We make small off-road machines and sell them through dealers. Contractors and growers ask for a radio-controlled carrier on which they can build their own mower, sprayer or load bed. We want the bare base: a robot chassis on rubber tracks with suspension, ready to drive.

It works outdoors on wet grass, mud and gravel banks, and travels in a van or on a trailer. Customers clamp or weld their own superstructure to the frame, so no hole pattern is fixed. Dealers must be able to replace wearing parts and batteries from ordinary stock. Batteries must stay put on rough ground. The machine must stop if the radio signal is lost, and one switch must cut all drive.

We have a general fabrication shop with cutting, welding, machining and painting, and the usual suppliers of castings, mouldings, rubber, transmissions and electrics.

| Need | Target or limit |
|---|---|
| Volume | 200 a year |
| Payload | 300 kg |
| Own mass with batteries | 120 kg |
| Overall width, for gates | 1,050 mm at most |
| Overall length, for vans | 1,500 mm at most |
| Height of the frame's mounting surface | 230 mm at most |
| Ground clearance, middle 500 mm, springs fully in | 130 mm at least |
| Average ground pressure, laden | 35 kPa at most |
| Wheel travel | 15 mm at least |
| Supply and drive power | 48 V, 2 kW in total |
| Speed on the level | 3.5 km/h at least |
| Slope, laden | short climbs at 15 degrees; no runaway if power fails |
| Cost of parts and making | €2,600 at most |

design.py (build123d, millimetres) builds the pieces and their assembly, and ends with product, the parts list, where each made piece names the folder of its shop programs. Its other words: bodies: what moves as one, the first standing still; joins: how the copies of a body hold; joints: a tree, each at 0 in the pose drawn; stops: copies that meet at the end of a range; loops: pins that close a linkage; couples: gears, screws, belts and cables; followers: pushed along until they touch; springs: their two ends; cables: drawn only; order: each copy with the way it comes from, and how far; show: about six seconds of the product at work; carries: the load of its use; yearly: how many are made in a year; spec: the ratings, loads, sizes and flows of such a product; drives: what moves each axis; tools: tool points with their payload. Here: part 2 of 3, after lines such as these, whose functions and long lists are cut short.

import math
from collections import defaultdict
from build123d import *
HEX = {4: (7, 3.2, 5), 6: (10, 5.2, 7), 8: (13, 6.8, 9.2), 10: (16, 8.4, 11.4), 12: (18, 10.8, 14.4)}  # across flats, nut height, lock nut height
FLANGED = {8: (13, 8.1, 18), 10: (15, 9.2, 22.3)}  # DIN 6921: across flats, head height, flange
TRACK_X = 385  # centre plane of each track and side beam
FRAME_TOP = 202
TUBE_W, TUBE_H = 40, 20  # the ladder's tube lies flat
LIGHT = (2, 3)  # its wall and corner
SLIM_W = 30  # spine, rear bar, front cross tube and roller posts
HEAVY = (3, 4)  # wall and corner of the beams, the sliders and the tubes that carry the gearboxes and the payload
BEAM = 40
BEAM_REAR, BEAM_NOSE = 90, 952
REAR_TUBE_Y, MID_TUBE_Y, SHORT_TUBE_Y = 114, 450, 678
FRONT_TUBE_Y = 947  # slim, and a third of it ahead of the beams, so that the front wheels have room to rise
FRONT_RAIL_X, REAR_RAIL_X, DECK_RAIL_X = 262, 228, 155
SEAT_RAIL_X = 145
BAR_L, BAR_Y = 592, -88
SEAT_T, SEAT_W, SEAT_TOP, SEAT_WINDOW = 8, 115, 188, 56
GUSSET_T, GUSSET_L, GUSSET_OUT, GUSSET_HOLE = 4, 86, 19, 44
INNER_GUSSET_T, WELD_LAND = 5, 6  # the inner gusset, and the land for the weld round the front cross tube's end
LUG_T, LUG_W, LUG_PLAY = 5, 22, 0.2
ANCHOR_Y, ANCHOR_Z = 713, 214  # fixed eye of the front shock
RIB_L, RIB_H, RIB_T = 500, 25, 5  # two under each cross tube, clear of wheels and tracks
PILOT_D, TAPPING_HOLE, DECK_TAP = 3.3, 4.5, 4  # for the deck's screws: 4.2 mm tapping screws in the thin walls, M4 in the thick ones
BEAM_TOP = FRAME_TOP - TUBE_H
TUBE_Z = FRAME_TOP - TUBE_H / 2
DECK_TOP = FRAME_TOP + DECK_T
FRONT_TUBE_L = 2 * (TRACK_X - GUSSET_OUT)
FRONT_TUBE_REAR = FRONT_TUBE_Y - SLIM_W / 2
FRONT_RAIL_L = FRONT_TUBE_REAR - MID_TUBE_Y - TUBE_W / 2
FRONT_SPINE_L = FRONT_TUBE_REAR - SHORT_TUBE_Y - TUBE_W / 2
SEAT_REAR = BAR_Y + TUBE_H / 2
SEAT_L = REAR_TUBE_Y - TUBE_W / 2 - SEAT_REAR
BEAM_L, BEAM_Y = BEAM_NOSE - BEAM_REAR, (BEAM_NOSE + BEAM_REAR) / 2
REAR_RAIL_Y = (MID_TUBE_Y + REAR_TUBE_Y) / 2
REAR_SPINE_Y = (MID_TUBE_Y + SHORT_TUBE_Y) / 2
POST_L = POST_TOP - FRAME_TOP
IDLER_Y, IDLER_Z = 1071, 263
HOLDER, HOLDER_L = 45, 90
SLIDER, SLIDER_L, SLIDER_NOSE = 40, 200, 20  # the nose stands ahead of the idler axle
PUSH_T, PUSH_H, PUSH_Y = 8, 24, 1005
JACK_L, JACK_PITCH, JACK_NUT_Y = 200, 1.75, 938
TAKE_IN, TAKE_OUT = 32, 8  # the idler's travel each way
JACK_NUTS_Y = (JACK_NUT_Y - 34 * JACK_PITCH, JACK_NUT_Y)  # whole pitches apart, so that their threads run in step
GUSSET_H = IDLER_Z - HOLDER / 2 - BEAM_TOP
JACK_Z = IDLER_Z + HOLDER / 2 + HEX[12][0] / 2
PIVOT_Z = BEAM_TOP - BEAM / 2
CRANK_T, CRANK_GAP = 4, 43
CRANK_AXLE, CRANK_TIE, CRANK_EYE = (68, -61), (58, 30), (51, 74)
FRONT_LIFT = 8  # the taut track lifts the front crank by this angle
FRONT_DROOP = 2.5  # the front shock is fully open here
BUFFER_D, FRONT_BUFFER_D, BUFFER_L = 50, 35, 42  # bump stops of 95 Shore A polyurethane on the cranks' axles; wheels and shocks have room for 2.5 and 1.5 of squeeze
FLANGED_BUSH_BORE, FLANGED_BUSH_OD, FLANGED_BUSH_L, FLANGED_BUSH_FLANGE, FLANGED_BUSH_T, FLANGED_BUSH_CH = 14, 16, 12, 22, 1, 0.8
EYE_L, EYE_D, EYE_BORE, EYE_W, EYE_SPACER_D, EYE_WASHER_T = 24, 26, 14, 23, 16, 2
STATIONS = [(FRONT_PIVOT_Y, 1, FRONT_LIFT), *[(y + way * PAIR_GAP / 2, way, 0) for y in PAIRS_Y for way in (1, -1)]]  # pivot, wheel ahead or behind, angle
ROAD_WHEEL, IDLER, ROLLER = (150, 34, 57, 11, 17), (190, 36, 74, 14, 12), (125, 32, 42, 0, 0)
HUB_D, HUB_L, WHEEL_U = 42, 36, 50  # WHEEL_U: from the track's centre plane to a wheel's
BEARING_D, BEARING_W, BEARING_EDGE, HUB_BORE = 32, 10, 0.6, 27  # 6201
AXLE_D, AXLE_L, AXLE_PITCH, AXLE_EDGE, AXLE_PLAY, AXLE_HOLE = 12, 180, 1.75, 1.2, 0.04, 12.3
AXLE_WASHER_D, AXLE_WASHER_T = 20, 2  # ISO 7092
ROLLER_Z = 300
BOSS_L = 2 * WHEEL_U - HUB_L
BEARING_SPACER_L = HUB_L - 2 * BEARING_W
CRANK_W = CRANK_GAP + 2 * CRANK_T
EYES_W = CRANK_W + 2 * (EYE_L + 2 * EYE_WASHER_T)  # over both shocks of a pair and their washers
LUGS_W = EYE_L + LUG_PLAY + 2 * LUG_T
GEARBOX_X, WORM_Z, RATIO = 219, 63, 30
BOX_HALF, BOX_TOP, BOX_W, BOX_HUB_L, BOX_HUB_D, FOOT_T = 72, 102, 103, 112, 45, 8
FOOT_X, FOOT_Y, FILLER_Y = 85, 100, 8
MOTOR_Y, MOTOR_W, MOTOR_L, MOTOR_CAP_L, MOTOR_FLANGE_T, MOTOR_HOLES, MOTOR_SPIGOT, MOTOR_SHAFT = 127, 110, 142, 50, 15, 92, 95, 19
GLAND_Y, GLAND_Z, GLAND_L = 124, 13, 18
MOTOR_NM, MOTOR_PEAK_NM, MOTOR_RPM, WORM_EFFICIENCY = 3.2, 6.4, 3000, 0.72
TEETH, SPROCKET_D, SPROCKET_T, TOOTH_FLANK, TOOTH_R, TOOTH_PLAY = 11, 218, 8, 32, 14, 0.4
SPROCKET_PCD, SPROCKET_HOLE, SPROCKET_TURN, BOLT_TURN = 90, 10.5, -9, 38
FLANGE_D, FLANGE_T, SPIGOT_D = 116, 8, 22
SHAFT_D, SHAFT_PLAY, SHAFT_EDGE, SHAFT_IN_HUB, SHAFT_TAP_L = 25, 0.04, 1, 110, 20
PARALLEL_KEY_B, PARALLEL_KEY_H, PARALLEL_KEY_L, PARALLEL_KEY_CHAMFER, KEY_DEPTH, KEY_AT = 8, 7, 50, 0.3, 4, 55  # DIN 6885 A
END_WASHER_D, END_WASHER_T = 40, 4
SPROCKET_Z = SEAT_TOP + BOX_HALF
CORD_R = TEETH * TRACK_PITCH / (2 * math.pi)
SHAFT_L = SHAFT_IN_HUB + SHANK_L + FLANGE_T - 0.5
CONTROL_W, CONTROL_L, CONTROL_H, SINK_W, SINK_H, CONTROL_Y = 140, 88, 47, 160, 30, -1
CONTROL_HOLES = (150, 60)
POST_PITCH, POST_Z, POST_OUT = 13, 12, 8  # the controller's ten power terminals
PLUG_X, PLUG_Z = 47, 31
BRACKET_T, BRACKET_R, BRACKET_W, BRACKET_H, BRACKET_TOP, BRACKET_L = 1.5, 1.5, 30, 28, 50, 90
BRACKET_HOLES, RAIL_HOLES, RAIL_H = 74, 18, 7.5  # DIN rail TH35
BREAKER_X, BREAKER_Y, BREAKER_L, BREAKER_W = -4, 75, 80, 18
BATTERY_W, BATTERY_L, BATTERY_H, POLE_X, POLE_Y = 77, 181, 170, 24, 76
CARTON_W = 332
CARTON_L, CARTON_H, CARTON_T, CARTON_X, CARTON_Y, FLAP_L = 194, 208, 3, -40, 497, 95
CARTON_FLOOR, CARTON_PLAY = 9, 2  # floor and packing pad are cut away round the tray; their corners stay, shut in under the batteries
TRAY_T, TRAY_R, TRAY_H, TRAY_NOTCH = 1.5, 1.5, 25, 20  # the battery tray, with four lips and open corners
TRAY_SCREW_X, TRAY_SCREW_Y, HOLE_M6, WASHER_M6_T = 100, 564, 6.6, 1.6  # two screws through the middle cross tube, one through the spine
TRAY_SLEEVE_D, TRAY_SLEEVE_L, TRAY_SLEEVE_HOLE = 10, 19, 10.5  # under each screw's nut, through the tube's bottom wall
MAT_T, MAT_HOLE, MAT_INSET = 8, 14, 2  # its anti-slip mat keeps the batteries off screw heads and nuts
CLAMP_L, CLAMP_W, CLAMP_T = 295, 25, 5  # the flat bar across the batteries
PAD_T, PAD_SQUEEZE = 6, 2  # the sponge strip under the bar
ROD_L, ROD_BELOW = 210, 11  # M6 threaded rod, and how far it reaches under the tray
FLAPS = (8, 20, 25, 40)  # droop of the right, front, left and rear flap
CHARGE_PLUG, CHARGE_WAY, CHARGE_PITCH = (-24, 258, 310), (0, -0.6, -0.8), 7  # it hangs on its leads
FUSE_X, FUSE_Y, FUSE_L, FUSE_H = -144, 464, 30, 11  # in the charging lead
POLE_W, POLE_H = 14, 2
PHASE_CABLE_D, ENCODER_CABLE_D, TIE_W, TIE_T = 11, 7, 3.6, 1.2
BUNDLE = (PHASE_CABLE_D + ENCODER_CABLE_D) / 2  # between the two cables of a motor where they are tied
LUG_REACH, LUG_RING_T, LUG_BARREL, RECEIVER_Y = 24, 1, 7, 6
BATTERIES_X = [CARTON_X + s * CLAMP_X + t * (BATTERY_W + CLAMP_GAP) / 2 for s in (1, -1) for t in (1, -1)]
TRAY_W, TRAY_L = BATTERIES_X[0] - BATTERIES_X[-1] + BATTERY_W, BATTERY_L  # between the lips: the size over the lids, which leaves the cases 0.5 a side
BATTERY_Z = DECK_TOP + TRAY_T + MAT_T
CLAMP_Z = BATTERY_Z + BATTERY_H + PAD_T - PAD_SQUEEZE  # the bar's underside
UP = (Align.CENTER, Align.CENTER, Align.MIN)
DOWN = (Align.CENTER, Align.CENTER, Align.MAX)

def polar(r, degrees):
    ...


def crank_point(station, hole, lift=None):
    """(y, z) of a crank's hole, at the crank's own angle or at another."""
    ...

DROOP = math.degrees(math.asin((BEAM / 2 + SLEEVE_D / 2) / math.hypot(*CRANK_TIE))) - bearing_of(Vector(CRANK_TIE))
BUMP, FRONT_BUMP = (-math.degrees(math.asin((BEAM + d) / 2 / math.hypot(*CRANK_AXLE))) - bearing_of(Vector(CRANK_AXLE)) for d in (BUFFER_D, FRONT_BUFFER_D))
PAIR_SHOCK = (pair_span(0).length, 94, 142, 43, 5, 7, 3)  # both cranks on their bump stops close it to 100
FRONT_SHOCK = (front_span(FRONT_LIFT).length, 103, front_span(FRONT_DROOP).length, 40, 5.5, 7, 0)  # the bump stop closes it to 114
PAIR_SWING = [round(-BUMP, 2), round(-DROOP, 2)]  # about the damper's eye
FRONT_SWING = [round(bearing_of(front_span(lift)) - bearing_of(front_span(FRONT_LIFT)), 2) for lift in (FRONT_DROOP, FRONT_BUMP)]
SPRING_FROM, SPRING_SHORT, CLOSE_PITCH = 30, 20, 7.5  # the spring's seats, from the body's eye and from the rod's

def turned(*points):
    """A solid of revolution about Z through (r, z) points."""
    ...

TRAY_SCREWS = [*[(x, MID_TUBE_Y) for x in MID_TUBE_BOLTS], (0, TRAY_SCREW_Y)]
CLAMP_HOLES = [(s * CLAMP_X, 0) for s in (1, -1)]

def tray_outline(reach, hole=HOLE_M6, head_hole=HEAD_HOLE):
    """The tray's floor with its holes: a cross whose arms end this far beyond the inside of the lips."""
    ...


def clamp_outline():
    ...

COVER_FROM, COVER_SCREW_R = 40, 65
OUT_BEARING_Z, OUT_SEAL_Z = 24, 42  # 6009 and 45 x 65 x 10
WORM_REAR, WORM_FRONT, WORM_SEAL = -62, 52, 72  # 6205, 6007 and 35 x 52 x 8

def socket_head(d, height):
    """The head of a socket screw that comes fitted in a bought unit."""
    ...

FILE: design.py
def make_gearbox_hub():
    end, r = BOX_HUB_L / 2, BOX_HUB_D / 2
    with BuildPart() as hub:
        with BuildSketch(Plane.XZ):
            Polygon((SHAFT_D / 2, 0), (35, 0), (35, 11), (26, 11), (26, OUT_BEARING_Z), (r, OUT_BEARING_Z), (r, end), (SHAFT_D / 2 + 0.3, end), (SHAFT_D / 2, end - 0.3), align=None)
            mirror(about=Plane.XZ)
        revolve(axis=Axis.Z)
        with Locations((SHAFT_D / 2, 0)):
            Box(6.6, PARALLEL_KEY_B, BOX_HUB_L, mode=Mode.SUBTRACT)
    return hub.part


def lip_seal(bore, d, width):
    """Its lip is stretched over the shaft."""
    return turned((bore / 2 - 0.6, 1), (bore / 2 + 2, 1), (bore / 2 + 3, width - 3), (d / 2 - 2, width - 3), (d / 2 - 2, 0), (d / 2, 0), (d / 2, width),
                  (d / 2 - 3, width), (d / 2 - 4, width - 1), (bore / 2 + 0.05, width - 1))


def inner_ring(bore, d, width):
    land, mid = (bore + 0.32 * (d - bore)) / 2, width / 2
    return turned((bore / 2, 0), (land, 0), (land, mid - 2), (land - 0.8, mid), (land, mid + 2), (land, width), (bore / 2, width))


def outer_ring(bore, d, width):
    """With its shields, and the balls that run in the inner ring's groove"""
    land, race, mid = (bore + 0.32 * (d - bore)) / 2 + 0.05, d / 2 - 0.14 * (d - bore), width / 2
    return turned((land, 0.3), (race, 0.3), (race, 0), (d / 2 - BEARING_EDGE, 0), (d / 2, BEARING_EDGE), (d / 2, width - BEARING_EDGE), (d / 2 - BEARING_EDGE, width),
                  (race, width), (race, width - 0.3), (land, width - 0.3), (land, mid + 2), (land - 0.8, mid), (land, mid - 2))


# ---------------------------------------------------------------- bought: motor (Z runs forward from its flange, the glands face +X)

STATOR_D, STATOR_Z, STATOR_L, ROTOR_D = 94, 38, 64, 52
MOTOR_BELL_Z = 112
BRAKE_D, BRAKE_L, BRAKE_DISC_D, BRAKE_DISC_T, BRAKE_DISC_AT = 76, 36, 60, 6, 9  # under the cap, ahead of the encoder
MOTOR_BEARINGS_Z = (2, MOTOR_L - 16)  # 6204 and 6203


def motor_outline(w, notch):
    with BuildSketch() as outline:
        Rectangle(w, w)
        with GridLocations(w, w, 2, 2):
            RectangleRounded(2 * notch, 2 * notch, 7, mode=Mode.SUBTRACT)
    return outline.sketch


def make_motor_case():
    with BuildPart() as case:
        with BuildSketch():
            RectangleRounded(MOTOR_W, MOTOR_W, 8)
            with GridLocations(MOTOR_HOLES, MOTOR_HOLES, 2, 2):
                Circle(4.5, mode=Mode.SUBTRACT)
        extrude(amount=MOTOR_FLANGE_T)
        Cylinder(MOTOR_SPIGOT / 2 - 0.02, 3, align=DOWN)
        extrude(motor_outline(MOTOR_W, 18).moved(Pos(0, 0, MOTOR_FLANGE_T)), amount=MOTOR_L - MOTOR_FLANGE_T)
        with BuildSketch(Plane.XY.offset(MOTOR_FLANGE_T + 2)):  # grooves between the fins
            with PolarLocations(MOTOR_W / 2, 4), GridLocations(0, 7.5, 1, 9):
                Rectangle(6, 3.6)
            Rectangle(2 * MOTOR_W, 35, mode=Mode.SUBTRACT)  # the sides keep a plain band
        extrude(amount=MOTOR_BELL_Z - MOTOR_FLANGE_T - 2, mode=Mode.SUBTRACT)
        with BuildSketch(Plane.XY.offset(MOTOR_BELL_Z)):  # seam between the finned frame and the end bell
            Rectangle(2 * MOTOR_W, 2 * MOTOR_W)
            add(motor_outline(MOTOR_W - 1.6, 18), mode=Mode.SUBTRACT)
        extrude(amount=0.8, mode=Mode.SUBTRACT)
        with BuildSketch(Plane.YZ.offset(MOTOR_W / 2)):  # rating plate
            with Locations((0, 68)):
                RectangleRounded(28, 44, 2)
        extrude(amount=0.5)
        front, rear = MOTOR_BEARINGS_Z
        add(turned((0, -3), (10.5, -3), (10.5, front - 1), (20, front - 1), (20, front), (23.5, front), (23.5, front + 14), (STATOR_D / 2, front + 14), (STATOR_D / 2, rear), (20, rear),
                   (20, rear + 12), (16, rear + 12), (16, MOTOR_L), (0, MOTOR_L)), mode=Mode.SUBTRACT)
    return case.part


def make_motor_cap():
    with BuildPart() as cap:
        extrude(motor_outline(MOTOR_W - 4, 15), amount=MOTOR_CAP_L)
        Cylinder(40, MOTOR_CAP_L - 2.5, align=UP, mode=Mode.SUBTRACT)
    return cap.part


def make_motor_stator():
    """Twelve wound teeth."""
    with BuildPart() as stator:
        with BuildSketch():
            Circle(STATOR_D / 2)
            Circle(ROTOR_D / 2 + 0.6, mode=Mode.SUBTRACT)
            with PolarLocations(ROTOR_D / 2 + 6, 12):
                Rectangle(16, 2.5, mode=Mode.SUBTRACT)
        extrude(amount=STATOR_L)
        with Locations((0, 0, STATOR_L / 2)), PolarLocations(ROTOR_D / 2 + 9, 12, 15):
            Box(12, 11, STATOR_L + 22)
    return stator.part


def make_motor_rotor():
    """Shaft with its 6 mm key, the magnet drum and the brake's disc."""
    disc = MOTOR_L + BRAKE_DISC_AT
    front, rear = MOTOR_BEARINGS_Z
    with BuildPart() as rotor:
        add(turned((0, -40), (MOTOR_SHAFT / 2 - 1, -40), (MOTOR_SHAFT / 2, -39), (MOTOR_SHAFT / 2, -3), (10, -3), (10, front + 14), (12.5, front + 14), (12.5, STATOR_Z),
                   (ROTOR_D / 2, STATOR_Z), (ROTOR_D / 2, STATOR_Z + STATOR_L), (11, STATOR_Z + STATOR_L), (11, rear), (8.5, rear), (8.5, rear + 12), (4, rear + 12), (4, disc), (BRAKE_DISC_D / 2, disc),
                   (BRAKE_DISC_D / 2, disc + BRAKE_DISC_T), (4, disc + BRAKE_DISC_T), (4, MOTOR_L + BRAKE_L + 7), (0, MOTOR_L + BRAKE_L + 7)))
        with BuildSketch(Plane.YZ.offset(MOTOR_SHAFT / 2 - 3.5)):
            with Locations((0, -22)):
                SlotOverall(28, 6, rotation=90)
        extrude(amount=6)
    return rotor.part


def make_motor_brake():
    """Magnet, springs and plates; the disc on the motor's shaft runs free between them while current flows"""
    r, room = BRAKE_D / 2, BRAKE_DISC_D / 2 + 1
    low, high = BRAKE_DISC_AT - 0.2, BRAKE_DISC_AT + BRAKE_DISC_T + 0.2
    return turned((6, 0), (r, 0), (r, BRAKE_L), (6, BRAKE_L), (6, high), (room, high), (room, low), (6, low))


def make_gland():
    with BuildPart() as gland:
        with BuildSketch():
            RegularPolygon(9, 6, major_radius=False)
        extrude(amount=4)
        Cylinder(7.5, GLAND_L - 2, align=UP)
        with BuildSketch(Plane.XY.offset(8)):
            RegularPolygon(9, 6, major_radius=False)
        extrude(amount=6)
        with Locations((0, 0, 14)):
            Cone(8.5, 6.5, GLAND_L - 14, align=UP)
    return gland.part


# ---------------------------------------------------------------- bought: electrics

POSTS_X = [POST_PITCH * (k - 4.5) for k in range(10)]  # minus, W, V, U, plus; plus, U, V, W, minus


def make_controller_sink():
    with BuildPart() as sink:
        with Locations((0, 0, SINK_H)):
            Box(SINK_W, CONTROL_L, 5, align=DOWN)
        with GridLocations(8, 0, 17, 1):
            Box(2, CONTROL_L, SINK_H, align=UP)
        with GridLocations(CONTROL_HOLES[0], 0, 2, 1):  # edge fins, through which the screws pass
            Box(SINK_W - CONTROL_HOLES[0], CONTROL_L, SINK_H, align=UP)
        with GridLocations(*CONTROL_HOLES, 2, 2):
            Cylinder(TAPPING_HOLE / 2, SINK_H, align=UP, mode=Mode.SUBTRACT)
    return sink.part


def make_controller_case():
    rear = Plane((0, -CONTROL_L / 2, 0), x_dir=(1, 0, 0), z_dir=(0, -1, 0))
    with BuildPart() as case:
        Box(CONTROL_W, CONTROL_L, CONTROL_H, align=UP)
        fillet(case.edges().filter_by(Axis.Y).group_by(Axis.Z)[-1], 2)
        with BuildSketch():  # seams of the lid's folded sides
            with GridLocations(CONTROL_W - 6, CONTROL_L, 2, 2):
                Rectangle(0.6, 1.2)
        extrude(amount=CONTROL_H, mode=Mode.SUBTRACT)
        with GridLocations(CONTROL_HOLES[0] - 1, 0, 2, 1):  # its flanges, each screwed to the heat sink twice
            Box(9, 46, 1.2, align=UP)
        with Locations((0, 0, 1.2)), GridLocations(CONTROL_HOLES[0], 28, 2, 2):
            add(socket_head(5.5, 3))
        with BuildSketch(rear):  # terminal strip and its barriers
            with Locations((0, POST_Z)):
                Rectangle(10 * POST_PITCH + 2, 14)
        extrude(amount=POST_OUT)
        with BuildSketch(rear):
            with Locations((0, POST_Z)), GridLocations(POST_PITCH, 0, 11, 1):
                Rectangle(1.5, 14)
        extrude(amount=POST_OUT + 5)
        with BuildSketch(rear):  # D-sub sockets: two of 9 poles for the encoders, one of 15 for the commands
            with Locations((-PLUG_X, PLUG_Z), (PLUG_X, PLUG_Z)):
                RectangleRounded(16.4, 8, 2.5)
            with Locations((0, PLUG_Z)):
                RectangleRounded(24.7, 8, 2.5)
        extrude(amount=6)
        with BuildSketch(rear.offset(POST_OUT)):
            with Locations(*[(x, POST_Z) for x in POSTS_X]):
                Circle(2)
        extrude(amount=-POST_OUT, mode=Mode.SUBTRACT)
        Box(CONTROL_W - 3, CONTROL_L - 4, CONTROL_H - 1.5, align=UP, mode=Mode.SUBTRACT)
    return case.part


def make_power_board():
    """Two three-phase bridges, their capacitors, and the two relays that short the motors' phases when they drop out"""
    with BuildPart() as board:
        Box(CONTROL_W - 6, CONTROL_L - 6, 2, align=UP)
        with Locations((0, -18, 2)), GridLocations(11, 20, 12, 2):
            Box(9.5, 14, 4.5, align=UP)
        with Locations((0, 28, 2)), GridLocations(20, 0, 6, 1):
            Cylinder(8, 32, align=UP)
        with Locations((0, 6, 2)), GridLocations(120, 0, 2, 1):
            Cylinder(2.5, 22, align=UP)
        with Locations((0, 9.5, 2)), GridLocations(60, 0, 2, 1):
            Box(32, 17, 18, align=UP)
    return board.part


def make_logic_board():
    """Processor, gate drivers and the bodies of the three D-sub sockets"""
    with BuildPart() as board:
        Box(CONTROL_W - 6, 52, 1.6, align=UP)
        with Locations((0, 4, 1.6)):
            Box(14, 14, 1.6, align=UP)
            with GridLocations(70, 0, 2, 1):
                Box(18, 8, 2.4, align=UP)
        with Locations((0, -20, 1.6)), GridLocations(PLUG_X, 0, 3, 1):
            Box(30, 12, 10, align=UP)
    return board.part


def make_encoder_plug():
    """D-sub 9 with its hood and thumb screws; Z points to the cable."""
    with BuildPart() as plug:
        with BuildSketch():
            Polygon((-16, 0), (16, 0), (16, 13), (9, 15), (7, 30), (-7, 30), (-9, 15), (-16, 13), align=None)
        hood = extrude(amount=7.5, both=True, mode=Mode.PRIVATE)
        add(hood, rotation=(90, 0, 0))
        Cylinder(5.5, 36, align=UP)
        with GridLocations(25, 0, 2, 1):
            Cylinder(2.8, 30, align=UP)
        with BuildSketch():
            RectangleRounded(16.4, 8, 2.5)
        extrude(amount=6, mode=Mode.SUBTRACT)
    return plug.part


def make_command_adapter():
    """D-sub 15 on a small board."""
    with BuildPart() as adapter:
        Box(52, 13, 12, align=UP)
        with Locations((0, -7, 0)):
            Box(52, 1.6, 28, align=UP)
        with BuildSketch():
            RectangleRounded(24.7, 8, 2.5)
        extrude(amount=6, mode=Mode.SUBTRACT)
    return adapter.part


def make_command_terminals():
    with BuildPart() as block:
        Box(38, 11, 9, align=UP)
        with Locations((0, -1.5, 9)), GridLocations(3.8, 0, 9, 1):
            Box(2.6, 3.4, 4, align=DOWN, mode=Mode.SUBTRACT)
        with Locations(Location((0, 5.5, 4), (90, 0, 0))), GridLocations(3.8, 0, 9, 1):
            Cylinder(1.3, 4, mode=Mode.SUBTRACT)
    return block.part


def make_receiver():
    with BuildPart() as receiver:
        Box(22, 36, 13, align=UP)
        fillet(receiver.edges().filter_by(Axis.Z), 1.5)
        with Locations((0, -18, 6.5)):  # mouth of the servo pins
            Box(19, 8, 9, mode=Mode.SUBTRACT)
        with Locations((0, -15, 6.5)), GridLocations(2.54, 0, 7, 1):
            Box(0.8, 4, 7)
    return receiver.part


def make_din_rail():
    """TH35 x 7.5."""
    with BuildPart() as rail:
        with BuildSketch(Plane.XZ):
            Polygon((0, 0), (13.5, 0), (13.5, RAIL_H - 1), (17.5, RAIL_H - 1), (17.5, RAIL_H), (12.5, RAIL_H), (12.5, 1), (0, 1), align=None)
            mirror(about=Plane.YZ)
        extrude(amount=BRACKET_W / 2, both=True)
        with GridLocations(0, RAIL_HOLES, 1, 2):
            Cylinder(TAPPING_HOLE / 2, 4, mode=Mode.SUBTRACT)
    return rail.part


def make_breaker():
    """z = 0 is the face of the rail, over whose edges two catches snap."""
    end = BREAKER_L / 2
    with BuildPart() as breaker:
        with BuildSketch(Plane.XZ):
            Polygon((0, 0), (17.55, 0), (17.55, -1.05), (16.8, -1.05), (18.5, -4), (19.2, -4), (19.2, 12), (20.5, 12), (20.5, -4), (end, -4), (end, 44), (22.5, 47), (22.5, 66), (0, 66), align=None)
            mirror(about=Plane.YZ)
            with Locations((0, 62)):
                Circle(8)
        extrude(amount=BREAKER_W / 2, both=True)
        with Locations((0, 0, 48)), GridLocations(62, 0, 2, 1):  # wells of the terminal screws
            Cylinder(3.5, 10, align=DOWN, mode=Mode.SUBTRACT)
        with Locations((0, 0, 22)), GridLocations(BREAKER_L, 0, 2, 1):  # mouths for the wires
            Box(12, 12, 14, mode=Mode.SUBTRACT)
        for v in (1, -1):  # each side has a sunk band under the lever's pivot, and hollow rivets
            with BuildSketch(Plane.XZ.offset(v * BREAKER_W / 2)):
                Polygon((-20, 50), (-8, 50), (-3, 46), (7, 46), (12, 50), (20, 50), (20, 53), (11, 53), (6, 49), (-2, 49), (-7, 53), (-20, 53), align=None)
                with Locations((2, 58), (-19, 62), (-34, 36), (34, 36), (-30, 4), (30, 4)):
                    Circle(2.2)
            extrude(amount=-v * 0.8, mode=Mode.SUBTRACT)
    return breaker.part


def make_breaker_lever():
    with BuildPart() as lever:
        with BuildSketch(Plane.XZ):
            Polygon((-2, 6), (4, 6), (-4, 15), (-8, 12), align=None)
            Circle(8, mode=Mode.SUBTRACT)
        extrude(amount=BREAKER_W / 2 - 1, both=True)
    return lever.part


def make_battery():
    """6-DZF-20, with an M5 pole at each end."""
    with BuildPart() as battery:
        with BuildSketch():
            RectangleRounded(BATTERY_W - 1, BATTERY_L - 1, 4)
        extrude(amount=BATTERY_H - 18)
        with BuildSketch(Plane.XY.offset(BATTERY_H - 18)):
            RectangleRounded(BATTERY_W, BATTERY_L, 4)
        extrude(amount=18)
        with Locations((0, 0, BATTERY_H)):
            Box(26, 130, 1, align=DOWN, mode=Mode.SUBTRACT)
            with Locations((-POLE_X, -POLE_Y), (-POLE_X, POLE_Y)):
                Box(POLE_W, POLE_W, POLE_H, align=UP)
        with Locations((-POLE_X, -POLE_Y, BATTERY_H + POLE_H), (-POLE_X, POLE_Y, BATTERY_H + POLE_H)):
            Cylinder(2.5, 12, align=DOWN, mode=Mode.SUBTRACT)
    return battery.part

def make_pole_cap():
    """Soft; it grips the pole and covers lug and screw. The lug leaves along +X"""
    with BuildPart() as cap:
        Box(POLE_W + 3, POLE_W + 3, 10, align=UP)
        fillet(cap.edges().group_by(Axis.Z)[-1], 1.5)
        Box(POLE_W - 0.1, POLE_W - 0.1, 8.5, align=UP, mode=Mode.SUBTRACT)
        with Locations((POLE_W / 2, 0)):
            Box(4, 6, POLE_H + LUG_RING_T + 0.5, align=UP, mode=Mode.SUBTRACT)
    return cap.part


def make_charge_fuse():
    """A blade fuse's holder with its lid; the lead runs through along X"""
    with BuildPart() as holder:
        Box(FUSE_L, 12, FUSE_H, align=UP)
        with Locations((0, -14, 1)):
            Box(FUSE_L - 6, 16, FUSE_H - 2, align=UP)
    return holder.part


def make_battery_mat():
    with BuildPart() as mat:
        extrude(tray_outline(-MAT_INSET, MAT_HOLE, MAT_HOLE), amount=MAT_T)
    return mat.part


def make_bar_pad():
    """Drawn at its free thickness; it evens out the batteries' heights"""
    with BuildPart() as pad:
        extrude(clamp_outline(), amount=PAD_T)
    return pad.part


def make_carton():
    """The batteries' own carton, with its flaps folded out. It is a cover, and carries nothing."""
    with BuildPart() as carton:
        Box(CARTON_W, CARTON_L, CARTON_H, align=UP)
        with Locations((0, 0, CARTON_FLOOR)):
            Box(CARTON_W - 2 * CARTON_T, CARTON_L - 2 * CARTON_T, CARTON_H, align=UP, mode=Mode.SUBTRACT)
        with BuildSketch():
            Rectangle(CARTON_W - 2 * CARTON_T, TRAY_L - 2 * (TRAY_NOTCH - CARTON_PLAY))
            Rectangle(TRAY_W - 2 * (TRAY_NOTCH - CARTON_PLAY), CARTON_L - 2 * CARTON_T)
        extrude(amount=CARTON_FLOOR, mode=Mode.SUBTRACT)
        for k, droop in enumerate(FLAPS):
            out, width = (CARTON_W, CARTON_L) if k % 2 == 0 else (CARTON_L, CARTON_W)
            with Locations(Rot(0, 0, 90 * k) * Pos(out / 2 - 2, 0, CARTON_H) * Rot(0, droop, 0)):
                Box(FLAP_L, width - 2 * CARTON_T - 2, CARTON_T, align=(Align.MIN, Align.CENTER, Align.MAX))
    return carton.part


def make_charge_plug():
    """Two bullet sockets side by side; the leads enter at z = 0."""
    with BuildPart() as plug:
        with GridLocations(CHARGE_PITCH, 0, 2, 1):
            add(turned((1.5, 0), (3, 0), (3, 10), (4, 13), (4, 38), (2.2, 38), (2.2, 22), (0, 22), (0, 8), (1.5, 8)))
    return plug.part


def make_cable_tie():
    """Drawn tight round a motor's two cables; the thick one runs along Z, the thin one lies toward +X."""
    with BuildPart() as tie:
        with BuildSketch():
            for grow, mode in ((TIE_T, Mode.ADD), (0, Mode.SUBTRACT)):
                thick, thin = PHASE_CABLE_D / 2 + grow, ENCODER_CABLE_D / 2 + grow
                normal = math.degrees(math.acos((thick - thin) / BUNDLE))
                with BuildLine():
                    a, b = CenterArc((0, 0), thick, normal, 360 - 2 * normal), CenterArc((BUNDLE, 0), thin, -normal, 2 * normal)
                    Line(a @ 1, b @ 0)
                    Line(b @ 1, a @ 0)
                make_face(mode=mode)
        extrude(amount=TIE_W / 2, both=True)
        with Locations((BUNDLE + ENCODER_CABLE_D / 2 + 2.5, 0)):
            Box(4, 6, 6)
    return tie.part


def cable_lug(hole):
    """An insulated ring terminal; its wire leaves along +X."""
    with BuildPart() as lug:
        with BuildSketch():
            Circle(4.75)
            Rectangle(12, 5, align=(Align.MIN, Align.CENTER))
            Circle(hole / 2, mode=Mode.SUBTRACT)
        extrude(amount=LUG_RING_T)
        with BuildSketch(Plane.YZ.offset(10)):
            with Locations((0, LUG_BARREL / 2)):
                Circle(LUG_BARREL / 2 + 0.2)
        extrude(amount=LUG_REACH - 10)
    return lug.part


# ---------------------------------------------------------------- bought: fasteners


def hexagon(flats, height):
    with BuildPart() as head:
        with BuildSketch():
            RegularPolygon(flats / 2, 6, major_radius=False)
        extrude(amount=height)
        edge = flats / 16
        add(turned((0, 0), (flats / 2, 0), (0.58 * flats, edge), (0.58 * flats, height - edge), (flats / 2, height), (0, height)), mode=Mode.INTERSECT)
    return head.part


def shank(d, length):
    return turned((0, 0), (d / 2, 0), (d / 2, 0.6 - length), (d / 2 - 0.6, -length), (0, -length))


def threaded_rod(d, length):
    with BuildPart() as rod:
        Cylinder(d / 2, length, align=DOWN)
        chamfer(rod.edges().filter_by(GeomType.CIRCLE), 0.6)
    return rod.part


def hex_nut(d, lock=False):
    flats, height, locked = HEX[d]
    with BuildPart() as nut:
        add(hexagon(flats, height))
        if lock:
            with Locations((0, 0, height)):
                Cone(0.47 * flats, 0.4 * flats, locked - height, align=UP)
        Cylinder(d / 2, locked, align=UP, mode=Mode.SUBTRACT)
    return nut.part


def flanged_head(d):
    flats, height, flange = FLANGED[d]
    with BuildPart() as head:
        add(hexagon(flats, height))
        add(turned((0, 0), (flange / 2, 0), (flange / 2, 1.2), (flats / 2, 2.4), (0, 2.4)))
    return head.part


def flange_bolt(d, length):
    with BuildPart() as bolt:
        add(flanged_head(d))
        add(shank(d, length))
        with Locations((0, 0, FLANGED[d][1])):  # the head is indented
            Cylinder(0.38 * FLANGED[d][0], 1, mode=Mode.SUBTRACT)
    return bolt.part


def flange_nut(d):
    with BuildPart() as nut:
        add(flanged_head(d))
        Cylinder(d / 2, FLANGED[d][1], align=UP, mode=Mode.SUBTRACT)
    return nut.part


def hex_bolt(d, length, height):
    with BuildPart() as bolt:
        add(hexagon(HEX[d][0], height))
        add(shank(d, length))
    return bolt.part


def cap_screw(d, length, head):
    with BuildPart() as screw:
        add(socket_head(head, d))
        add(shank(d, length))
    return screw.part


def button_screw(d, length, head, height):
    with BuildPart() as screw:
        with BuildSketch(Plane.XZ):
            with BuildLine():
                Polyline((0.2 * head, height), (0, height), (0, 0), (head / 2, 0), (head / 2, 0.15 * height))
                RadiusArc((head / 2, 0.15 * height), (0.2 * head, height), -d)
            make_face()
        revolve(axis=Axis.Z)
        add(shank(d, length))
        with BuildSketch(Plane.XY.offset(height)):
            RegularPolygon(d / 3, 6, major_radius=False)
        extrude(amount=-0.6 * height, mode=Mode.SUBTRACT)
    return screw.part


def pan_screw(d, length, head, height, point=0.0):
    with BuildPart() as screw:
        add(turned((0, 0), (head / 2, 0), (head / 2, 0.45 * height), (0.31 * head, height), (0, height)))
        add(turned((0, 0), (d / 2, 0), (d / 2, point - length), (0.4, -length), (0, -length)) if point else shank(d, length))
        with Locations((0, 0, height)):
            Box(d, d / 5, height, mode=Mode.SUBTRACT)
            Box(d / 5, d, height, mode=Mode.SUBTRACT)
    return screw.part


def locked_screw(d, length, head, height, washer):
    """A pan head screw with a captive spring washer, pressed flat; z = 0 is the washer's face."""
    with BuildPart() as screw:
        with Locations((0, 0, washer)):
            add(pan_screw(d, length, head, height))
        Cylinder(0.48 * head, washer, align=UP)
    return screw.part


def make_flanged_bush_bush():
    with BuildPart() as bush:
        with Locations((0, 0, FLANGED_BUSH_T - FLANGED_BUSH_L)):
            Cylinder(FLANGED_BUSH_OD / 2, FLANGED_BUSH_L, align=(Align.CENTER, Align.CENTER, Align.MIN))
        chamfer(bush.edges().filter_by(GeomType.CIRCLE).sort_by(Axis.Z)[0], FLANGED_BUSH_CH, FLANGED_BUSH_CH * math.tan(math.radians(30)), reference=bush.faces().filter_by(GeomType.CYLINDER)[0])
        Cylinder(FLANGED_BUSH_FLANGE / 2, FLANGED_BUSH_T, align=(Align.CENTER, Align.CENTER, Align.MIN))
        Cylinder(FLANGED_BUSH_BORE / 2, 3 * FLANGED_BUSH_L, mode=Mode.SUBTRACT)
        rims = bush.edges().filter_by(GeomType.CIRCLE)
        chamfer(rims.group_by(Axis.Z)[-1].sort_by(SortBy.RADIUS)[0], 0.3 * FLANGED_BUSH_T)
        fillet(rims.group_by(Axis.Z)[-1].sort_by(SortBy.RADIUS)[-1], 0.2 * FLANGED_BUSH_T)
    return bush.part


def make_parallel_key_key():
    with BuildPart() as key:
        with BuildSketch():
            SlotOverall(PARALLEL_KEY_L, PARALLEL_KEY_B)
        extrude(amount=PARALLEL_KEY_H)
        chamfer(key.faces().sort_by(Axis.Z)[0].edges() + key.faces().sort_by(Axis.Z)[-1].edges(), PARALLEL_KEY_CHAMFER)
    return key.part


# ---------------------------------------------------------------- where each copy goes, and how it gets there

at, bodies = defaultdict(list), defaultdict(list, frame=[])
joins, joints, stops, loops, couples, followers, springs, drives, cables, order = ([] for _ in range(10))
ABOVE, BELOW, AHEAD, BEHIND = (0, 0, 1), (0, 0, -1), (0, 1, 0), (0, -1, 0)
SIDES = {1: "right", -1: "left"}


def facing_x(x, y, z, way=1, turn=0):
    """A piece's Z lies across the vehicle, its Y up."""
    return Location(Plane((x, y, z), x_dir=(0, way, 0), z_dir=(way, 0, 0))) * Rot(0, 0, turn)


def facing_y(x, y, z, way=1):
    """A piece's Z lies along the vehicle, its Y up."""
    return Location(Plane((x, y, z), x_dir=(-way, 0, 0), z_dir=(0, way, 0)))


def across(s, u, y, z):
    """On side s, u outside the track's centre plane; a piece's Z points inward."""
    return facing_x(s * (TRACK_X + u), y, z, -s)


def copy_of(piece, body, place):
    at[piece].append(place)
    bodies[body].append(f"{piece}-{len(at[piece])}")
    return bodies[body][-1]


def step(steps, copies, way=None, travel=0):
    steps.append({"put": copies, **({"from": list(way), "travel": travel} if way else {})})


def fit(steps, piece, body, place, way=None, travel=0):
    name = copy_of(piece, body, place)
    step(steps, [name], way, travel)
    return name


def weld(piece, place, way, *onto, steps=order, body="frame", travel=130):
    """MIG in the jig: 3 mm fillets all round, ground flush where deck or load lies on them."""
    name = fit(steps, piece, body, place, way, travel)
    joins.extend([name, other, "weld"] for other in onto)
    return name


def group(name, steps, into, way, travel):
    order.append({"group": name, "steps": steps})
    step(into, ["@" + name], way, travel)


def hinge(name, on, moves, point, axis=(1, 0, 0), **more):
    joints.append({"name": name, "type": "hinge", "on": on, "moves": moves, "at": list(point), "axis": list(axis), **more})


def lay_frame():
    """Returns the beam, pivot bosses, idler holder and jack nuts of each side."""
    beams = {1: weld("Side beam", facing_y(TRACK_X, BEAM_Y, PIVOT_Z), None)}
    rear = weld("Rear cross tube", facing_x(0, REAR_TUBE_Y, TUBE_Z), ABOVE, beams[1])
    middle = weld("Middle cross tube", facing_x(0, MID_TUBE_Y, TUBE_Z), ABOVE, beams[1])
    beams[-1] = weld("Side beam", facing_y(-TRACK_X, BEAM_Y, PIVOT_Z), BELOW, rear, middle)
    seat_rails, bosses, gussets, holders = {}, {}, {}, {}
    for s in SIDES:
        bosses[s] = [weld("Pivot boss", across(s, BEAM / 2, y, PIVOT_Z), (s, 0, 0), beams[s]) for y, _, _ in STATIONS]
        weld("Rear rail", facing_y(s * REAR_RAIL_X, REAR_RAIL_Y, TUBE_Z), ABOVE, rear, middle)
        weld("Deck rail", facing_y(s * DECK_RAIL_X, REAR_RAIL_Y, TUBE_Z), ABOVE, rear, middle)
        seat_rails[s] = weld("Seat rail", facing_y(s * SEAT_RAIL_X, SEAT_REAR + SEAT_L / 2, TUBE_Z), ABOVE, rear)
        gussets[s] = [weld("Inner gusset", facing_x(s * FRONT_TUBE_L / 2 - INNER_GUSSET_T * (s < 0), BEAM_NOSE, BEAM_TOP), ABOVE, beams[s]),
                      weld("Gusset", across(s, GUSSET_OUT, BEAM_NOSE - GUSSET_L / 2, BEAM_TOP + GUSSET_H / 2), ABOVE, beams[s])]
    bar = weld("Rear bar", facing_x(0, BAR_Y, FRAME_TOP - SLIM_W / 2), BEHIND, *seat_rails.values())
    front = weld("Front cross tube", facing_x(0, FRONT_TUBE_Y, TUBE_Z), AHEAD, gussets[1][0], gussets[-1][0])
    rails = [weld("Front rail", facing_y(s * FRONT_RAIL_X, FRONT_TUBE_REAR - FRONT_RAIL_L / 2, TUBE_Z), ABOVE, middle, front) for s in SIDES]
    short = weld("Short cross tube", facing_x(0, SHORT_TUBE_Y, TUBE_Z), ABOVE, *rails)
    weld("Rear spine", facing_y(0, REAR_SPINE_Y, TUBE_Z), ABOVE, middle, short)
    weld("Front spine", facing_y(0, FRONT_TUBE_REAR - FRONT_SPINE_L / 2, TUBE_Z), ABOVE, front, short)
    for tube, y, w in ((rear, REAR_TUBE_Y, TUBE_W), (middle, MID_TUBE_Y, TUBE_W), (short, SHORT_TUBE_Y, TUBE_W), (front, FRONT_TUBE_Y, SLIM_W)):
        for d in (1, -1):  # at the edges of the tube's flat underside
            weld("Cross rib", facing_y(0, y + d * (w / 2 - HEAVY[1] - RIB_T / 2), BEAM_TOP), BELOW, tube)
    for s in SIDES:
        x = s * TRACK_X
        weld("Gearbox seat", Pos(s * GEARBOX_X, 0, SEAT_TOP - SEAT_T * (s > 0)) * Rot(0, 90 - 90 * s, 0), BELOW, seat_rails[s], rear, bar)
        holder = weld("Idler holder", facing_y(x, BEAM_NOSE - HOLDER_L / 2, IDLER_Z), ABOVE, *gussets[s])
        holders[s] = holder, [weld("Jack nut", facing_y(x, y - HEX[12][1] / 2, JACK_Z), ABOVE, holder) for y in JACK_NUTS_Y]
        for d in (1, -1):
            weld("Shock lug", facing_x(x + d * (EYE_L + LUG_PLAY) / 2, ANCHOR_Y, ANCHOR_Z, d), ABOVE, beams[s])
        post = weld("Roller post", Pos(x, MID_TUBE_Y, FRAME_TOP + POST_L / 2), ABOVE, middle)
        weld("Axle boss", facing_x(x - BOSS_L / 2, MID_TUBE_Y, ROLLER_Z), (s, 0, 0), post)
    return beams, bosses, holders


def lay_wheels(steps, s, name, piece, body, y, z, drawn_back=None):
    """Two wheels on a stud axle that is already there; its nuts take 35 Nm. Returns the wheels' joints and copies.

    drawn_back: the axle, if it is drawn back so that the inner wheel can be lifted in from below."""
    pair = []
    for d, where in ((-s, "inner"), (s, "outer")):
        wheel_body, x = f"{SIDES[s]} {name} {where}", s * TRACK_X + d * WHEEL_U
        wheel = copy_of(piece, wheel_body, facing_x(x, y, z, d, 17 * len(at[piece])))
        unit = [wheel, copy_of(piece + " core", body, facing_x(x, y, z)),
                *[copy_of(piece + " bearing", wheel_body, facing_x(x + e * BEARING_SPACER_L / 2, y, z, e)) for e in (1, -1)]]
        if drawn_back and d == -s:
            steps.append({"put": unit, "path": [[d * 3, 0, 0], [0, 0, -150]], "aside": {drawn_back: [s * (AXLE_L - BOSS_L) / 2, 0, 0]}})
        else:
            step(steps, unit, (d, 0, 0), 65)
        hinge(wheel_body, body, wheel_body, (x, y, z))
        pair.append((wheel_body, wheel))
    for d in (s, -s):
        x = s * TRACK_X + d * (WHEEL_U + HUB_L / 2)
        fit(steps, "Axle washer", body, facing_x(x, y, z, d), (d, 0, 0), 30)
        fit(steps, "Axle nut", body, facing_x(x + d * AXLE_WASHER_T, y, z, d), (d, 0, 0), 25)
    return pair


def lay_bolt(s, piece, body, y, z, grip, steps=order):
    """An M8 flange bolt from outside, centred on the track."""
    fit(steps, piece, body, facing_x(s * (TRACK_X + grip / 2), y, z, s), (s, 0, 0), 130)


def lay_nut(s, body, y, z, grip):
    """Its lock nut. It takes 20 Nm, through solid sleeves and bare seats."""
    fit(order, "Lock nut M8", body, across(s, -grip / 2, y, z), (-s, 0, 0), 20 if grip > CRANK_W else 50)


def crank_hole(s, k, hole):
    """(body, y, z) of a hole in crank k."""
    return f"{SIDES[s]} crank {k + 1}", *crank_point(STATIONS[k], hole)


def lay_plate(s, k, d):
    pivot_y, way, angle = STATIONS[k]
    place = facing_x(s * TRACK_X + d * (CRANK_GAP + CRANK_T) / 2 - way * CRANK_T / 2, pivot_y, PIVOT_Z, way, angle)
    fit(order, "Crank plate", f"{SIDES[s]} crank {k + 1}", place, (d, 0, 0), 70)


def lay_crank(s, k, beam, boss):
    """The outer plate is hung on its pivot bolt; tie bolt and axle go through it, and their sleeves onto them from inside. Returns the axle."""
    (pivot_y, way, angle), x = STATIONS[k], s * TRACK_X
    crank, *tie_at = crank_hole(s, k, CRANK_TIE)
    axle_at = crank_point(STATIONS[k], CRANK_AXLE)
    for d in (1, -1):
        joins.append([fit(order, "Pivot bush", "frame", facing_x(x + d * BEAM / 2, pivot_y, PIVOT_Z, d), (d, 0, 0), 15), boss, "press"])
    fit(order, "Crank sleeve", crank, across(s, CRANK_GAP / 2, pivot_y, PIVOT_Z), (s, 0, 0), 50)
    lay_plate(s, k, s)
    lay_bolt(s, "Crank bolt", crank, pivot_y, PIVOT_Z, CRANK_W)
    lay_bolt(s, "Crank bolt", crank, *tie_at, CRANK_W)
    tie = fit(order, "Crank sleeve", crank, across(s, CRANK_GAP / 2, *tie_at), (-s, 0, 0), 65)
    axle = fit(order, "Axle", crank, facing_x(x, *axle_at, s), (s, 0, 0), 130)
    fit(order, "Axle spacer", crank, across(s, CRANK_GAP / 2, *axle_at), (-s, 0, 0), 120)
    buffer = fit(order, "Bump stop" if k else "Front bump stop", crank, across(s, BUFFER_L / 2, *axle_at), (-s, 0, 0), 120)
    down, up = (round(end - angle, 2) for end in ((DROOP, BUMP) if k else (FRONT_DROOP, FRONT_BUMP)))
    partner = {"after": {f"{SIDES[s]} crank {k + 1 + way}": 0}} if k else {}  # a pair's shocks leave each crank its whole range, wherever the other stands
    hinge(crank, "frame", crank, (x, pivot_y, PIVOT_Z), (way, 0, 0), range=[down, up], holds_by="load", **partner)  # the ground's load moves it against its spring
    stops.append({"joint": crank, "at": up, "between": [buffer, beam]})
    if k:
        stops.append({"joint": crank, "at": down, "between": [tie, beam]})
    return axle


def lay_shock(kind, sizes, name, x, start, end, **swing):
    """start, end: (body, y, z) of the damper's eye and of the rod's. Returns the bench steps that put the sleeves in its eyes, its damper and its rod."""
    length, closed, open_ = sizes[:3]
    a, b = Vector(x, *start[1:]), Vector(x, *end[1:])
    along, aside = (b - a).normalized(), []
    place = Location(Plane(a, x_dir=(1, 0, 0), z_dir=along))
    damper, rod, spring = (copy_of(f"{kind} {part}", f"{name} {body}", place) for part, body in (("body", "damper"), ("rod", "rod"), ("spring", "rod")))
    step(aside, [damper, rod, spring])
    for body, y, z in (start, end):
        fit(aside, "Eye sleeve", body, facing_x(x - EYE_L / 2, y, z), (1, 0, 0), 35)
    hinge(name + " swing", start[0], name + " damper", a, **swing)
    joints.append({"name": name + " stroke", "type": "slide", "on": name + " damper", "moves": name + " rod", "at": list(a), "axis": list(along),
                   "range": [round(closed - length, 2), round(open_ - length, 2)]})
    stops.extend({"joint": name + " stroke", "at": round(end_of - length, 2), "between": [damper, rod]} for end_of in (closed, open_))
    loops.append({"between": [name + " rod", end[0]], "at": list(b), "axis": [1, 0, 0]})
    springs.append({"copy": spring, "from": [name + " damper", list(a + along * SPRING_FROM)], "to": [name + " rod", list(b - along * SPRING_SHORT)]})
    return aside, damper, rod


def lay_pair_shock(s, d, name, eyes):
    """One shock of a pair, on side d of the cranks."""
    x = s * TRACK_X + d * (CRANK_W + EYES_W) / 4
    return lay_shock("Shock", PAIR_SHOCK, name, x, *eyes, range=PAIR_SWING, after={eyes[1][0]: 0})[0]


def lay_suspension(s, beam, bosses):
    """Built on the beam from outside inward, each sleeve, plate and shock onto bolts that are already there; the nuts come last. Returns the wheels."""
    side, inward, outward = SIDES[s], (-s, 0, 0), (s, 0, 0)
    eyes = [crank_hole(s, k, CRANK_EYE) for k in range(len(STATIONS))]
    pairs = {f"{side} middle shock": eyes[1:3], f"{side} rear shock": eyes[3:5]}
    aside, damper, rod = lay_shock("Front shock", FRONT_SHOCK, f"{side} front shock", s * TRACK_X, ("frame", ANCHOR_Y, ANCHOR_Z), eyes[0], range=FRONT_SWING)
    stops.append({"joint": eyes[0][0], "at": FRONT_DROOP - FRONT_LIFT, "between": [damper, rod]})
    group(f"{side} front shock", aside, order, ABOVE, 60)
    lay_bolt(s, "Anchor bolt", "frame", ANCHOR_Y, ANCHOR_Z, LUGS_W)
    lay_nut(s, "frame", ANCHOR_Y, ANCHOR_Z, LUGS_W)
    axles = [lay_crank(s, k, beam, boss) for k, boss in enumerate(bosses)]
    crank, y, z = eyes[0]
    fit(order, "Eye spacer", crank, across(s, CRANK_GAP / 2, y, z), ABOVE, 30)
    lay_bolt(s, "Crank bolt", crank, y, z, CRANK_W)
    fit(order, "Eye spacer", crank, across(s, -EYE_L / 2, y, z), inward, 40)
    for name, pair in pairs.items():  # the outer shock brings both eye bolts, which clock the pair's plates
        aside = lay_pair_shock(s, s, name + " outer", pair)
        for crank, y, z in pair:
            fit(aside, "Eye washer", crank, across(s, EYES_W / 2, y, z), outward, 20)
            lay_bolt(s, "Eye bolt", crank, y, z, EYES_W, aside)
            fit(aside, "Eye washer", crank, across(s, CRANK_W / 2 + EYE_WASHER_T, y, z), inward, 100)
        group(name + " outer", aside, order, outward, 130)
        for crank, y, z in pair:
            fit(order, "Crank sleeve", crank, across(s, CRANK_GAP / 2, y, z), inward, 95)
    for k in range(len(STATIONS)):
        lay_plate(s, k, -s)
        for hole in ((0, 0), CRANK_TIE) if k else ((0, 0), CRANK_TIE, CRANK_EYE):
            lay_nut(s, *crank_hole(s, k, hole), CRANK_W)
    for name, pair in pairs.items():
        for crank, y, z in pair:
            fit(order, "Eye washer", crank, across(s, -CRANK_W / 2, y, z), inward, 50)
        group(name + " inner", lay_pair_shock(s, -s, name + " inner", pair), order, inward, 50)
        for crank, y, z in pair:
            fit(order, "Eye washer", crank, across(s, EYE_WASHER_T - EYES_W / 2, y, z), inward, 20)
            lay_nut(s, crank, y, z, EYES_W)
    wheels = []
    for k, axle in enumerate(axles):
        crank, y, z = crank_hole(s, k, CRANK_AXLE)
        for d in (s, -s):
            fit(order, "Wheel spacer", crank, facing_x(s * TRACK_X + d * CRANK_W / 2, y, z, d), (d, 0, 0), 70)
        wheels += lay_wheels(order, s, f"road wheel {k + 1}", "Road wheel", crank, y, z, None if k else axle)
    return wheels


def lay_idler(s, holder, nuts):
    """The jack bolt pushes the slider out; the track holds it back. The nuts are tapped through again after coating."""
    x, side, aside = s * TRACK_X, SIDES[s], []
    carrier, jack = f"{side} idler carrier", f"{side} jack bolt"
    slider = weld("Idler slider", facing_y(x, IDLER_Y + SLIDER_NOSE - SLIDER_L / 2, IDLER_Z), None, steps=aside, body=carrier)
    weld("Axle boss", facing_x(x - BOSS_L / 2, IDLER_Y, IDLER_Z), (s, 0, 0), slider, steps=aside, body=carrier)
    plate = weld("Push plate", facing_y(x, PUSH_Y, IDLER_Z + SLIDER / 2), ABOVE, slider, steps=aside, body=carrier)
    fit(aside, "Axle", carrier, facing_x(x, IDLER_Y, IDLER_Z, s), (s, 0, 0), 130)
    wheels = lay_wheels(aside, s, "idler", "Idler wheel", carrier, IDLER_Y, IDLER_Z)
    group(carrier + " with wheels", aside, order, AHEAD, 80)
    bolt = fit(order, "Jack bolt", jack, facing_y(x, PUSH_Y - JACK_L, JACK_Z, -1), BEHIND, 140)
    joints.append({"name": jack, "type": "screw", "on": "frame", "moves": jack, "at": [x, PUSH_Y, JACK_Z], "axis": [0, 1, 0], "pitch": JACK_PITCH,
                   "range": [round(-TAKE_IN * 360 / JACK_PITCH), round(TAKE_OUT * 360 / JACK_PITCH)]})  # the working range: the bolt can be screwed right out
    joints.append({"name": f"{side} tensioner", "type": "slide", "on": "frame", "moves": carrier, "at": [x, BEAM_NOSE, IDLER_Z], "axis": [0, 1, 0], "range": [-TAKE_IN, TAKE_OUT]})
    followers.append({"joint": f"{side} tensioner", "between": [plate, bolt], "toward": -1})
    return wheels


def lay_bearing(piece, fixed, turning, place):
    return [copy_of(piece + " outer ring", fixed, place), copy_of(piece + " inner ring", turning, place)]

def lay_drive(s):
    """Motor, worm gearbox, drive shaft and sprocket. Shaft and sprocket run open: the chassis is sold without bodywork."""
    side, x = SIDES[s], s * GEARBOX_X
    wheel, rotor = f"{side} sprocket", f"{side} rotor"
    box, worm_axis = facing_x(x, 0, SPROCKET_Z), facing_y(x, 0, SPROCKET_Z + WORM_Z)
    motor = worm_axis * Pos(0, 0, MOTOR_Y) * Rot(0, 0, 90 - 90 * s)
    shaft = facing_x(x + s * (BOX_HUB_L / 2 - SHAFT_IN_HUB), 0, SPROCKET_Z, s) * Rot(0, 0, 90)
    worm, gear = copy_of("Worm", rotor, worm_axis), copy_of("Worm wheel", wheel, box)
    unit = [copy_of("Gearbox housing", "frame", box), copy_of("Gearbox cover", "frame", box), worm, gear, copy_of("Gearbox hub", wheel, box * Rot(0, 0, 90)),
            copy_of("Worm cap", "frame", worm_axis * Pos(0, 0, 0.5 - BOX_HALF)), copy_of("Input seal", "frame", worm_axis * Pos(0, 0, WORM_SEAL)),
            copy_of("Filler plug", "frame", Pos(x, FILLER_Y, SPROCKET_Z + BOX_TOP - 1)),
            *[copy_of("Cover screw", "frame", box * Pos(polar(COVER_SCREW_R - 1, 22.5 + 45 * k)) * Pos(0, 0, COVER_FROM + 4)) for k in range(8)],
            *lay_bearing("Worm rear bearing", "frame", rotor, worm_axis * Pos(0, 0, WORM_REAR)), *lay_bearing("Worm front bearing", "frame", rotor, worm_axis * Pos(0, 0, WORM_FRONT))]
    for flip in (Rot(), Rot(180, 0, 0)):
        unit += [*lay_bearing("Output bearing", "frame", wheel, box * flip * Pos(0, 0, OUT_BEARING_Z)), copy_of("Output seal", "frame", box * flip * Pos(0, 0, OUT_SEAL_Z))]
    step(order, unit, ABOVE, 60)
    for u, v in ((1, 1), (1, -1), (-1, 1), (-1, -1)):
        foot = Pos(x + u * FOOT_X / 2, v * FOOT_Y / 2, SEAT_TOP - SEAT_T)
        fit(order, "Foot bolt", "frame", foot * Rot(180, 0, 0), BELOW, 40)
        order.append({"put": [copy_of("Foot nut", "frame", foot * Pos(0, 0, SEAT_T + FOOT_T))], "path": [[0, 0, 12], [u * 30, 0, 0], [0, 0, 180]]})
    stator, armature = copy_of("Motor stator", "frame", motor * Pos(0, 0, STATOR_Z)), copy_of("Motor rotor", rotor, worm_axis * Pos(0, 0, MOTOR_Y))
    unit = [copy_of("Motor case", "frame", motor), stator, armature, copy_of("Motor cap", "frame", motor * Pos(0, 0, MOTOR_L)), copy_of("Motor brake", "frame", motor * Pos(0, 0, MOTOR_L)),
            copy_of("Motor encoder", "frame", motor * Pos(0, 0, MOTOR_L + BRAKE_L)),
            *[copy_of("Motor gland", "frame", motor * Pos(MOTOR_W / 2, v * GLAND_Z, GLAND_Y) * Rot(0, 90, 0) * Rot(0, 0, 90)) for v in (1, -1)],
            *[copy_of("Motor cap screw", "frame", motor * Rot(0, 0, 90 * k) * Pos(46, v * 31, MOTOR_L + MOTOR_CAP_L)) for k in range(4) for v in (1, -1)],
            *lay_bearing("Motor front bearing", "frame", rotor, motor * Pos(0, 0, MOTOR_BEARINGS_Z[0])), *lay_bearing("Motor rear bearing", "frame", rotor, motor * Pos(0, 0, MOTOR_BEARINGS_Z[1]))]
    step(order, unit, AHEAD, 60)
    for u, v in ((1, 1), (1, -1), (-1, 1), (-1, -1)):
        corner = motor * Pos(u * MOTOR_HOLES / 2, v * MOTOR_HOLES / 2, 0)
        fit(order, "Motor screw", "frame", corner * Pos(0, 0, MOTOR_FLANGE_T), AHEAD, 230)
        nut = copy_of("Lock nut M8", "frame", corner * Pos(0, 0, -MOTOR_FLANGE_T) * Rot(180, 0, 0))
        order.append({"put": [nut], "path": [[0, -18, 0], [math.copysign(25, corner.position.X - x), 0, 0], [0, 0, 130]]})
    aside, disc = [], lambda u, t: facing_x(s * (TRACK_X + u) - t / 2, 0, SPROCKET_Z, 1, SPROCKET_TURN)
    spindle = weld("Drive shaft", shaft, None, steps=aside, body=wheel)
    weld("Drive flange", disc(-(SPROCKET_T + FLANGE_T) / 2, FLANGE_T), (s, 0, 0), spindle, steps=aside, body=wheel)
    fit(aside, "Shaft spacer", wheel, shaft * Pos(0, 0, SHAFT_IN_HUB), (-s, 0, 0), SHAFT_L)
    fit(aside, "Key", wheel, shaft * Pos(SHAFT_D / 2 - KEY_DEPTH, 0, KEY_AT) * Rot(0, 90, 0), ABOVE, 20)
    group(f"{side} drive shaft", aside, order, (s, 0, 0), 130)
    hub_end = x - s * BOX_HUB_L / 2
    fit(order, "End washer", wheel, facing_x(hub_end, 0, SPROCKET_Z, -s), (-s, 0, 0), 30)
    fit(order, "End bolt", wheel, facing_x(hub_end - s * END_WASHER_T, 0, SPROCKET_Z, -s), (-s, 0, 0), 40)
    sprocket = fit(order, "Sprocket", wheel, disc(0, SPROCKET_T), (s, 0, 0), 60)
    for k in range(4):
        hole = polar(SPROCKET_PCD / 2, SPROCKET_TURN + BOLT_TURN + 90 * k)
        fit(order, "Sprocket bolt", wheel, facing_x(s * (TRACK_X + SPROCKET_T / 2), hole.X, SPROCKET_Z + hole.Y, s), (s, 0, 0), 40)
        fit(order, "Lock nut M10", wheel, facing_x(s * (TRACK_X - SPROCKET_T / 2 - FLANGE_T), hole.X, SPROCKET_Z + hole.Y, -s), (-s, 0, 0), 20)
    hinge(wheel, "frame", wheel, (s * TRACK_X, 0, SPROCKET_Z), (-1, 0, 0))
    hinge(rotor, "frame", rotor, (x, MOTOR_Y, SPROCKET_Z + WORM_Z), AHEAD)
    couples.append({"follows": rotor, "drive": wheel, "ratio": RATIO, "between": [worm, gear], "unit": True})
    drives.append({"joint": wheel, "by": [stator, armature], "rated": round(MOTOR_NM * RATIO * WORM_EFFICIENCY), "peak": round(MOTOR_PEAK_NM * RATIO * WORM_EFFICIENCY),
                   "speed": MOTOR_RPM * 6 / RATIO, "brake": True})
    return sprocket


def lay_side(s, beam, bosses, holder):
    x, side = s * TRACK_X, SIDES[s]
    wheels = lay_suspension(s, beam, bosses)
    idlers = lay_idler(s, *holder)
    fit(order, "Axle", "frame", facing_x(x, MID_TUBE_Y, ROLLER_Z, s), (s, 0, 0), 130)
    rollers = lay_wheels(order, s, "top roller", "Top roller", "frame", MID_TUBE_Y, ROLLER_Z)
    sprocket = lay_drive(s)
    track = copy_of("Track", "frame", facing_x(x, 0, SPROCKET_Z))
    order.append({"put": [track], "in_place": "wound"})  # it is endless: it is hooked on the sprocket and levered over the drawn-in idler
    couples.extend({"follows": joint, "drive": f"{side} sprocket", "between": [wheel, sprocket], "belt": track} for joint, wheel in wheels + idlers + rollers)
    # The steel-corded track is no spring: its tension of about 600 N, which the front wheel's spring keeps up, holds the slider against the jack bolt
    springs.append({"copy": track, "from": ["frame", [x, -CORD_R, SPROCKET_Z]], "to": [f"{side} idler carrier", [x, IDLER_Y + IDLER[0] / 2, IDLER_Z]]})


def lay_screw_and_nut(piece, x, y, top, bottom):
    fit(order, piece, "frame", Pos(x, y, top), ABOVE, 90)
    fit(order, "Lock nut M4", "frame", Pos(x, y, bottom) * Rot(180, 0, 0), BELOW, 12)


def lay_nut_from_below(spacer, x, y, z):
    """A sleeve or washer whose underside lies at z, and the lock nut under it."""
    fit(order, spacer, "frame", Pos(x, y, z), BELOW, 40)
    fit(order, "Lock nut M6", "frame", Pos(x, y, z) * Rot(180, 0, 0), BELOW, 20)


def lay_batteries(deck):
    """Bar and tray clamp the batteries between them, and the tray is screwed to the frame; no card lies in either joint. Returns the batteries."""
    middle = Pos(CARTON_X, CARTON_Y, 0)
    tray = fit(order, "Battery tray", "frame", middle * Pos(0, 0, DECK_TOP), ABOVE, 20)
    for (x, y), (wall, _) in zip(TRAY_SCREWS, (HEAVY, HEAVY, LIGHT)):  # they take 6 Nm
        fit(order, "Tray screw", "frame", Pos(x, y, DECK_TOP + TRAY_T), ABOVE, 70)
        lay_nut_from_below("Tray sleeve", x, y, FRAME_TOP - wall - TRAY_SLEEVE_L)
    for k, (x, _) in enumerate(CLAMP_HOLES, 1):  # each rod is locked in the tray's floor between two nuts
        aside = []
        fit(aside, "Clamp rod", "frame", middle * Pos(x, 0, DECK_TOP - ROD_BELOW + ROD_L))
        fit(aside, "Nut M6", "frame", middle * Pos(x, 0, DECK_TOP + TRAY_T), BELOW, 25)
        group(f"clamp rod {k}", aside, order, ABOVE, 40)
        lay_nut_from_below("Washer M6", CARTON_X + x, CARTON_Y, DECK_TOP - WASHER_M6_T)
    joins.append([fit(order, "Battery mat", "frame", middle * Pos(0, 0, DECK_TOP + TRAY_T), ABOVE, 230), tray, "glue"])
    joins.append([fit(order, "Carton", "frame", middle * Pos(0, 0, DECK_TOP), ABOVE, 230), deck, "rests"])
    batteries = [fit(order, "Battery", "frame", Pos(x, CARTON_Y, BATTERY_Z), ABOVE, 230) for x in BATTERIES_X]
    aside = []
    bar = fit(aside, "Battery bar", "frame", middle * Pos(0, 0, CLAMP_Z))
    joins.append([fit(aside, "Bar pad", "frame", middle * Pos(0, 0, CLAMP_Z - PAD_T), BELOW, 20), bar, "glue"])
    group("battery clamp", aside, order, ABOVE, 40)
    for x, _ in CLAMP_HOLES:  # two turns past touching squeeze the pad by a third
        fit(order, "Lock nut M6", "frame", middle * Pos(x, 0, CLAMP_Z + CLAMP_T), ABOVE, 30)
    return batteries
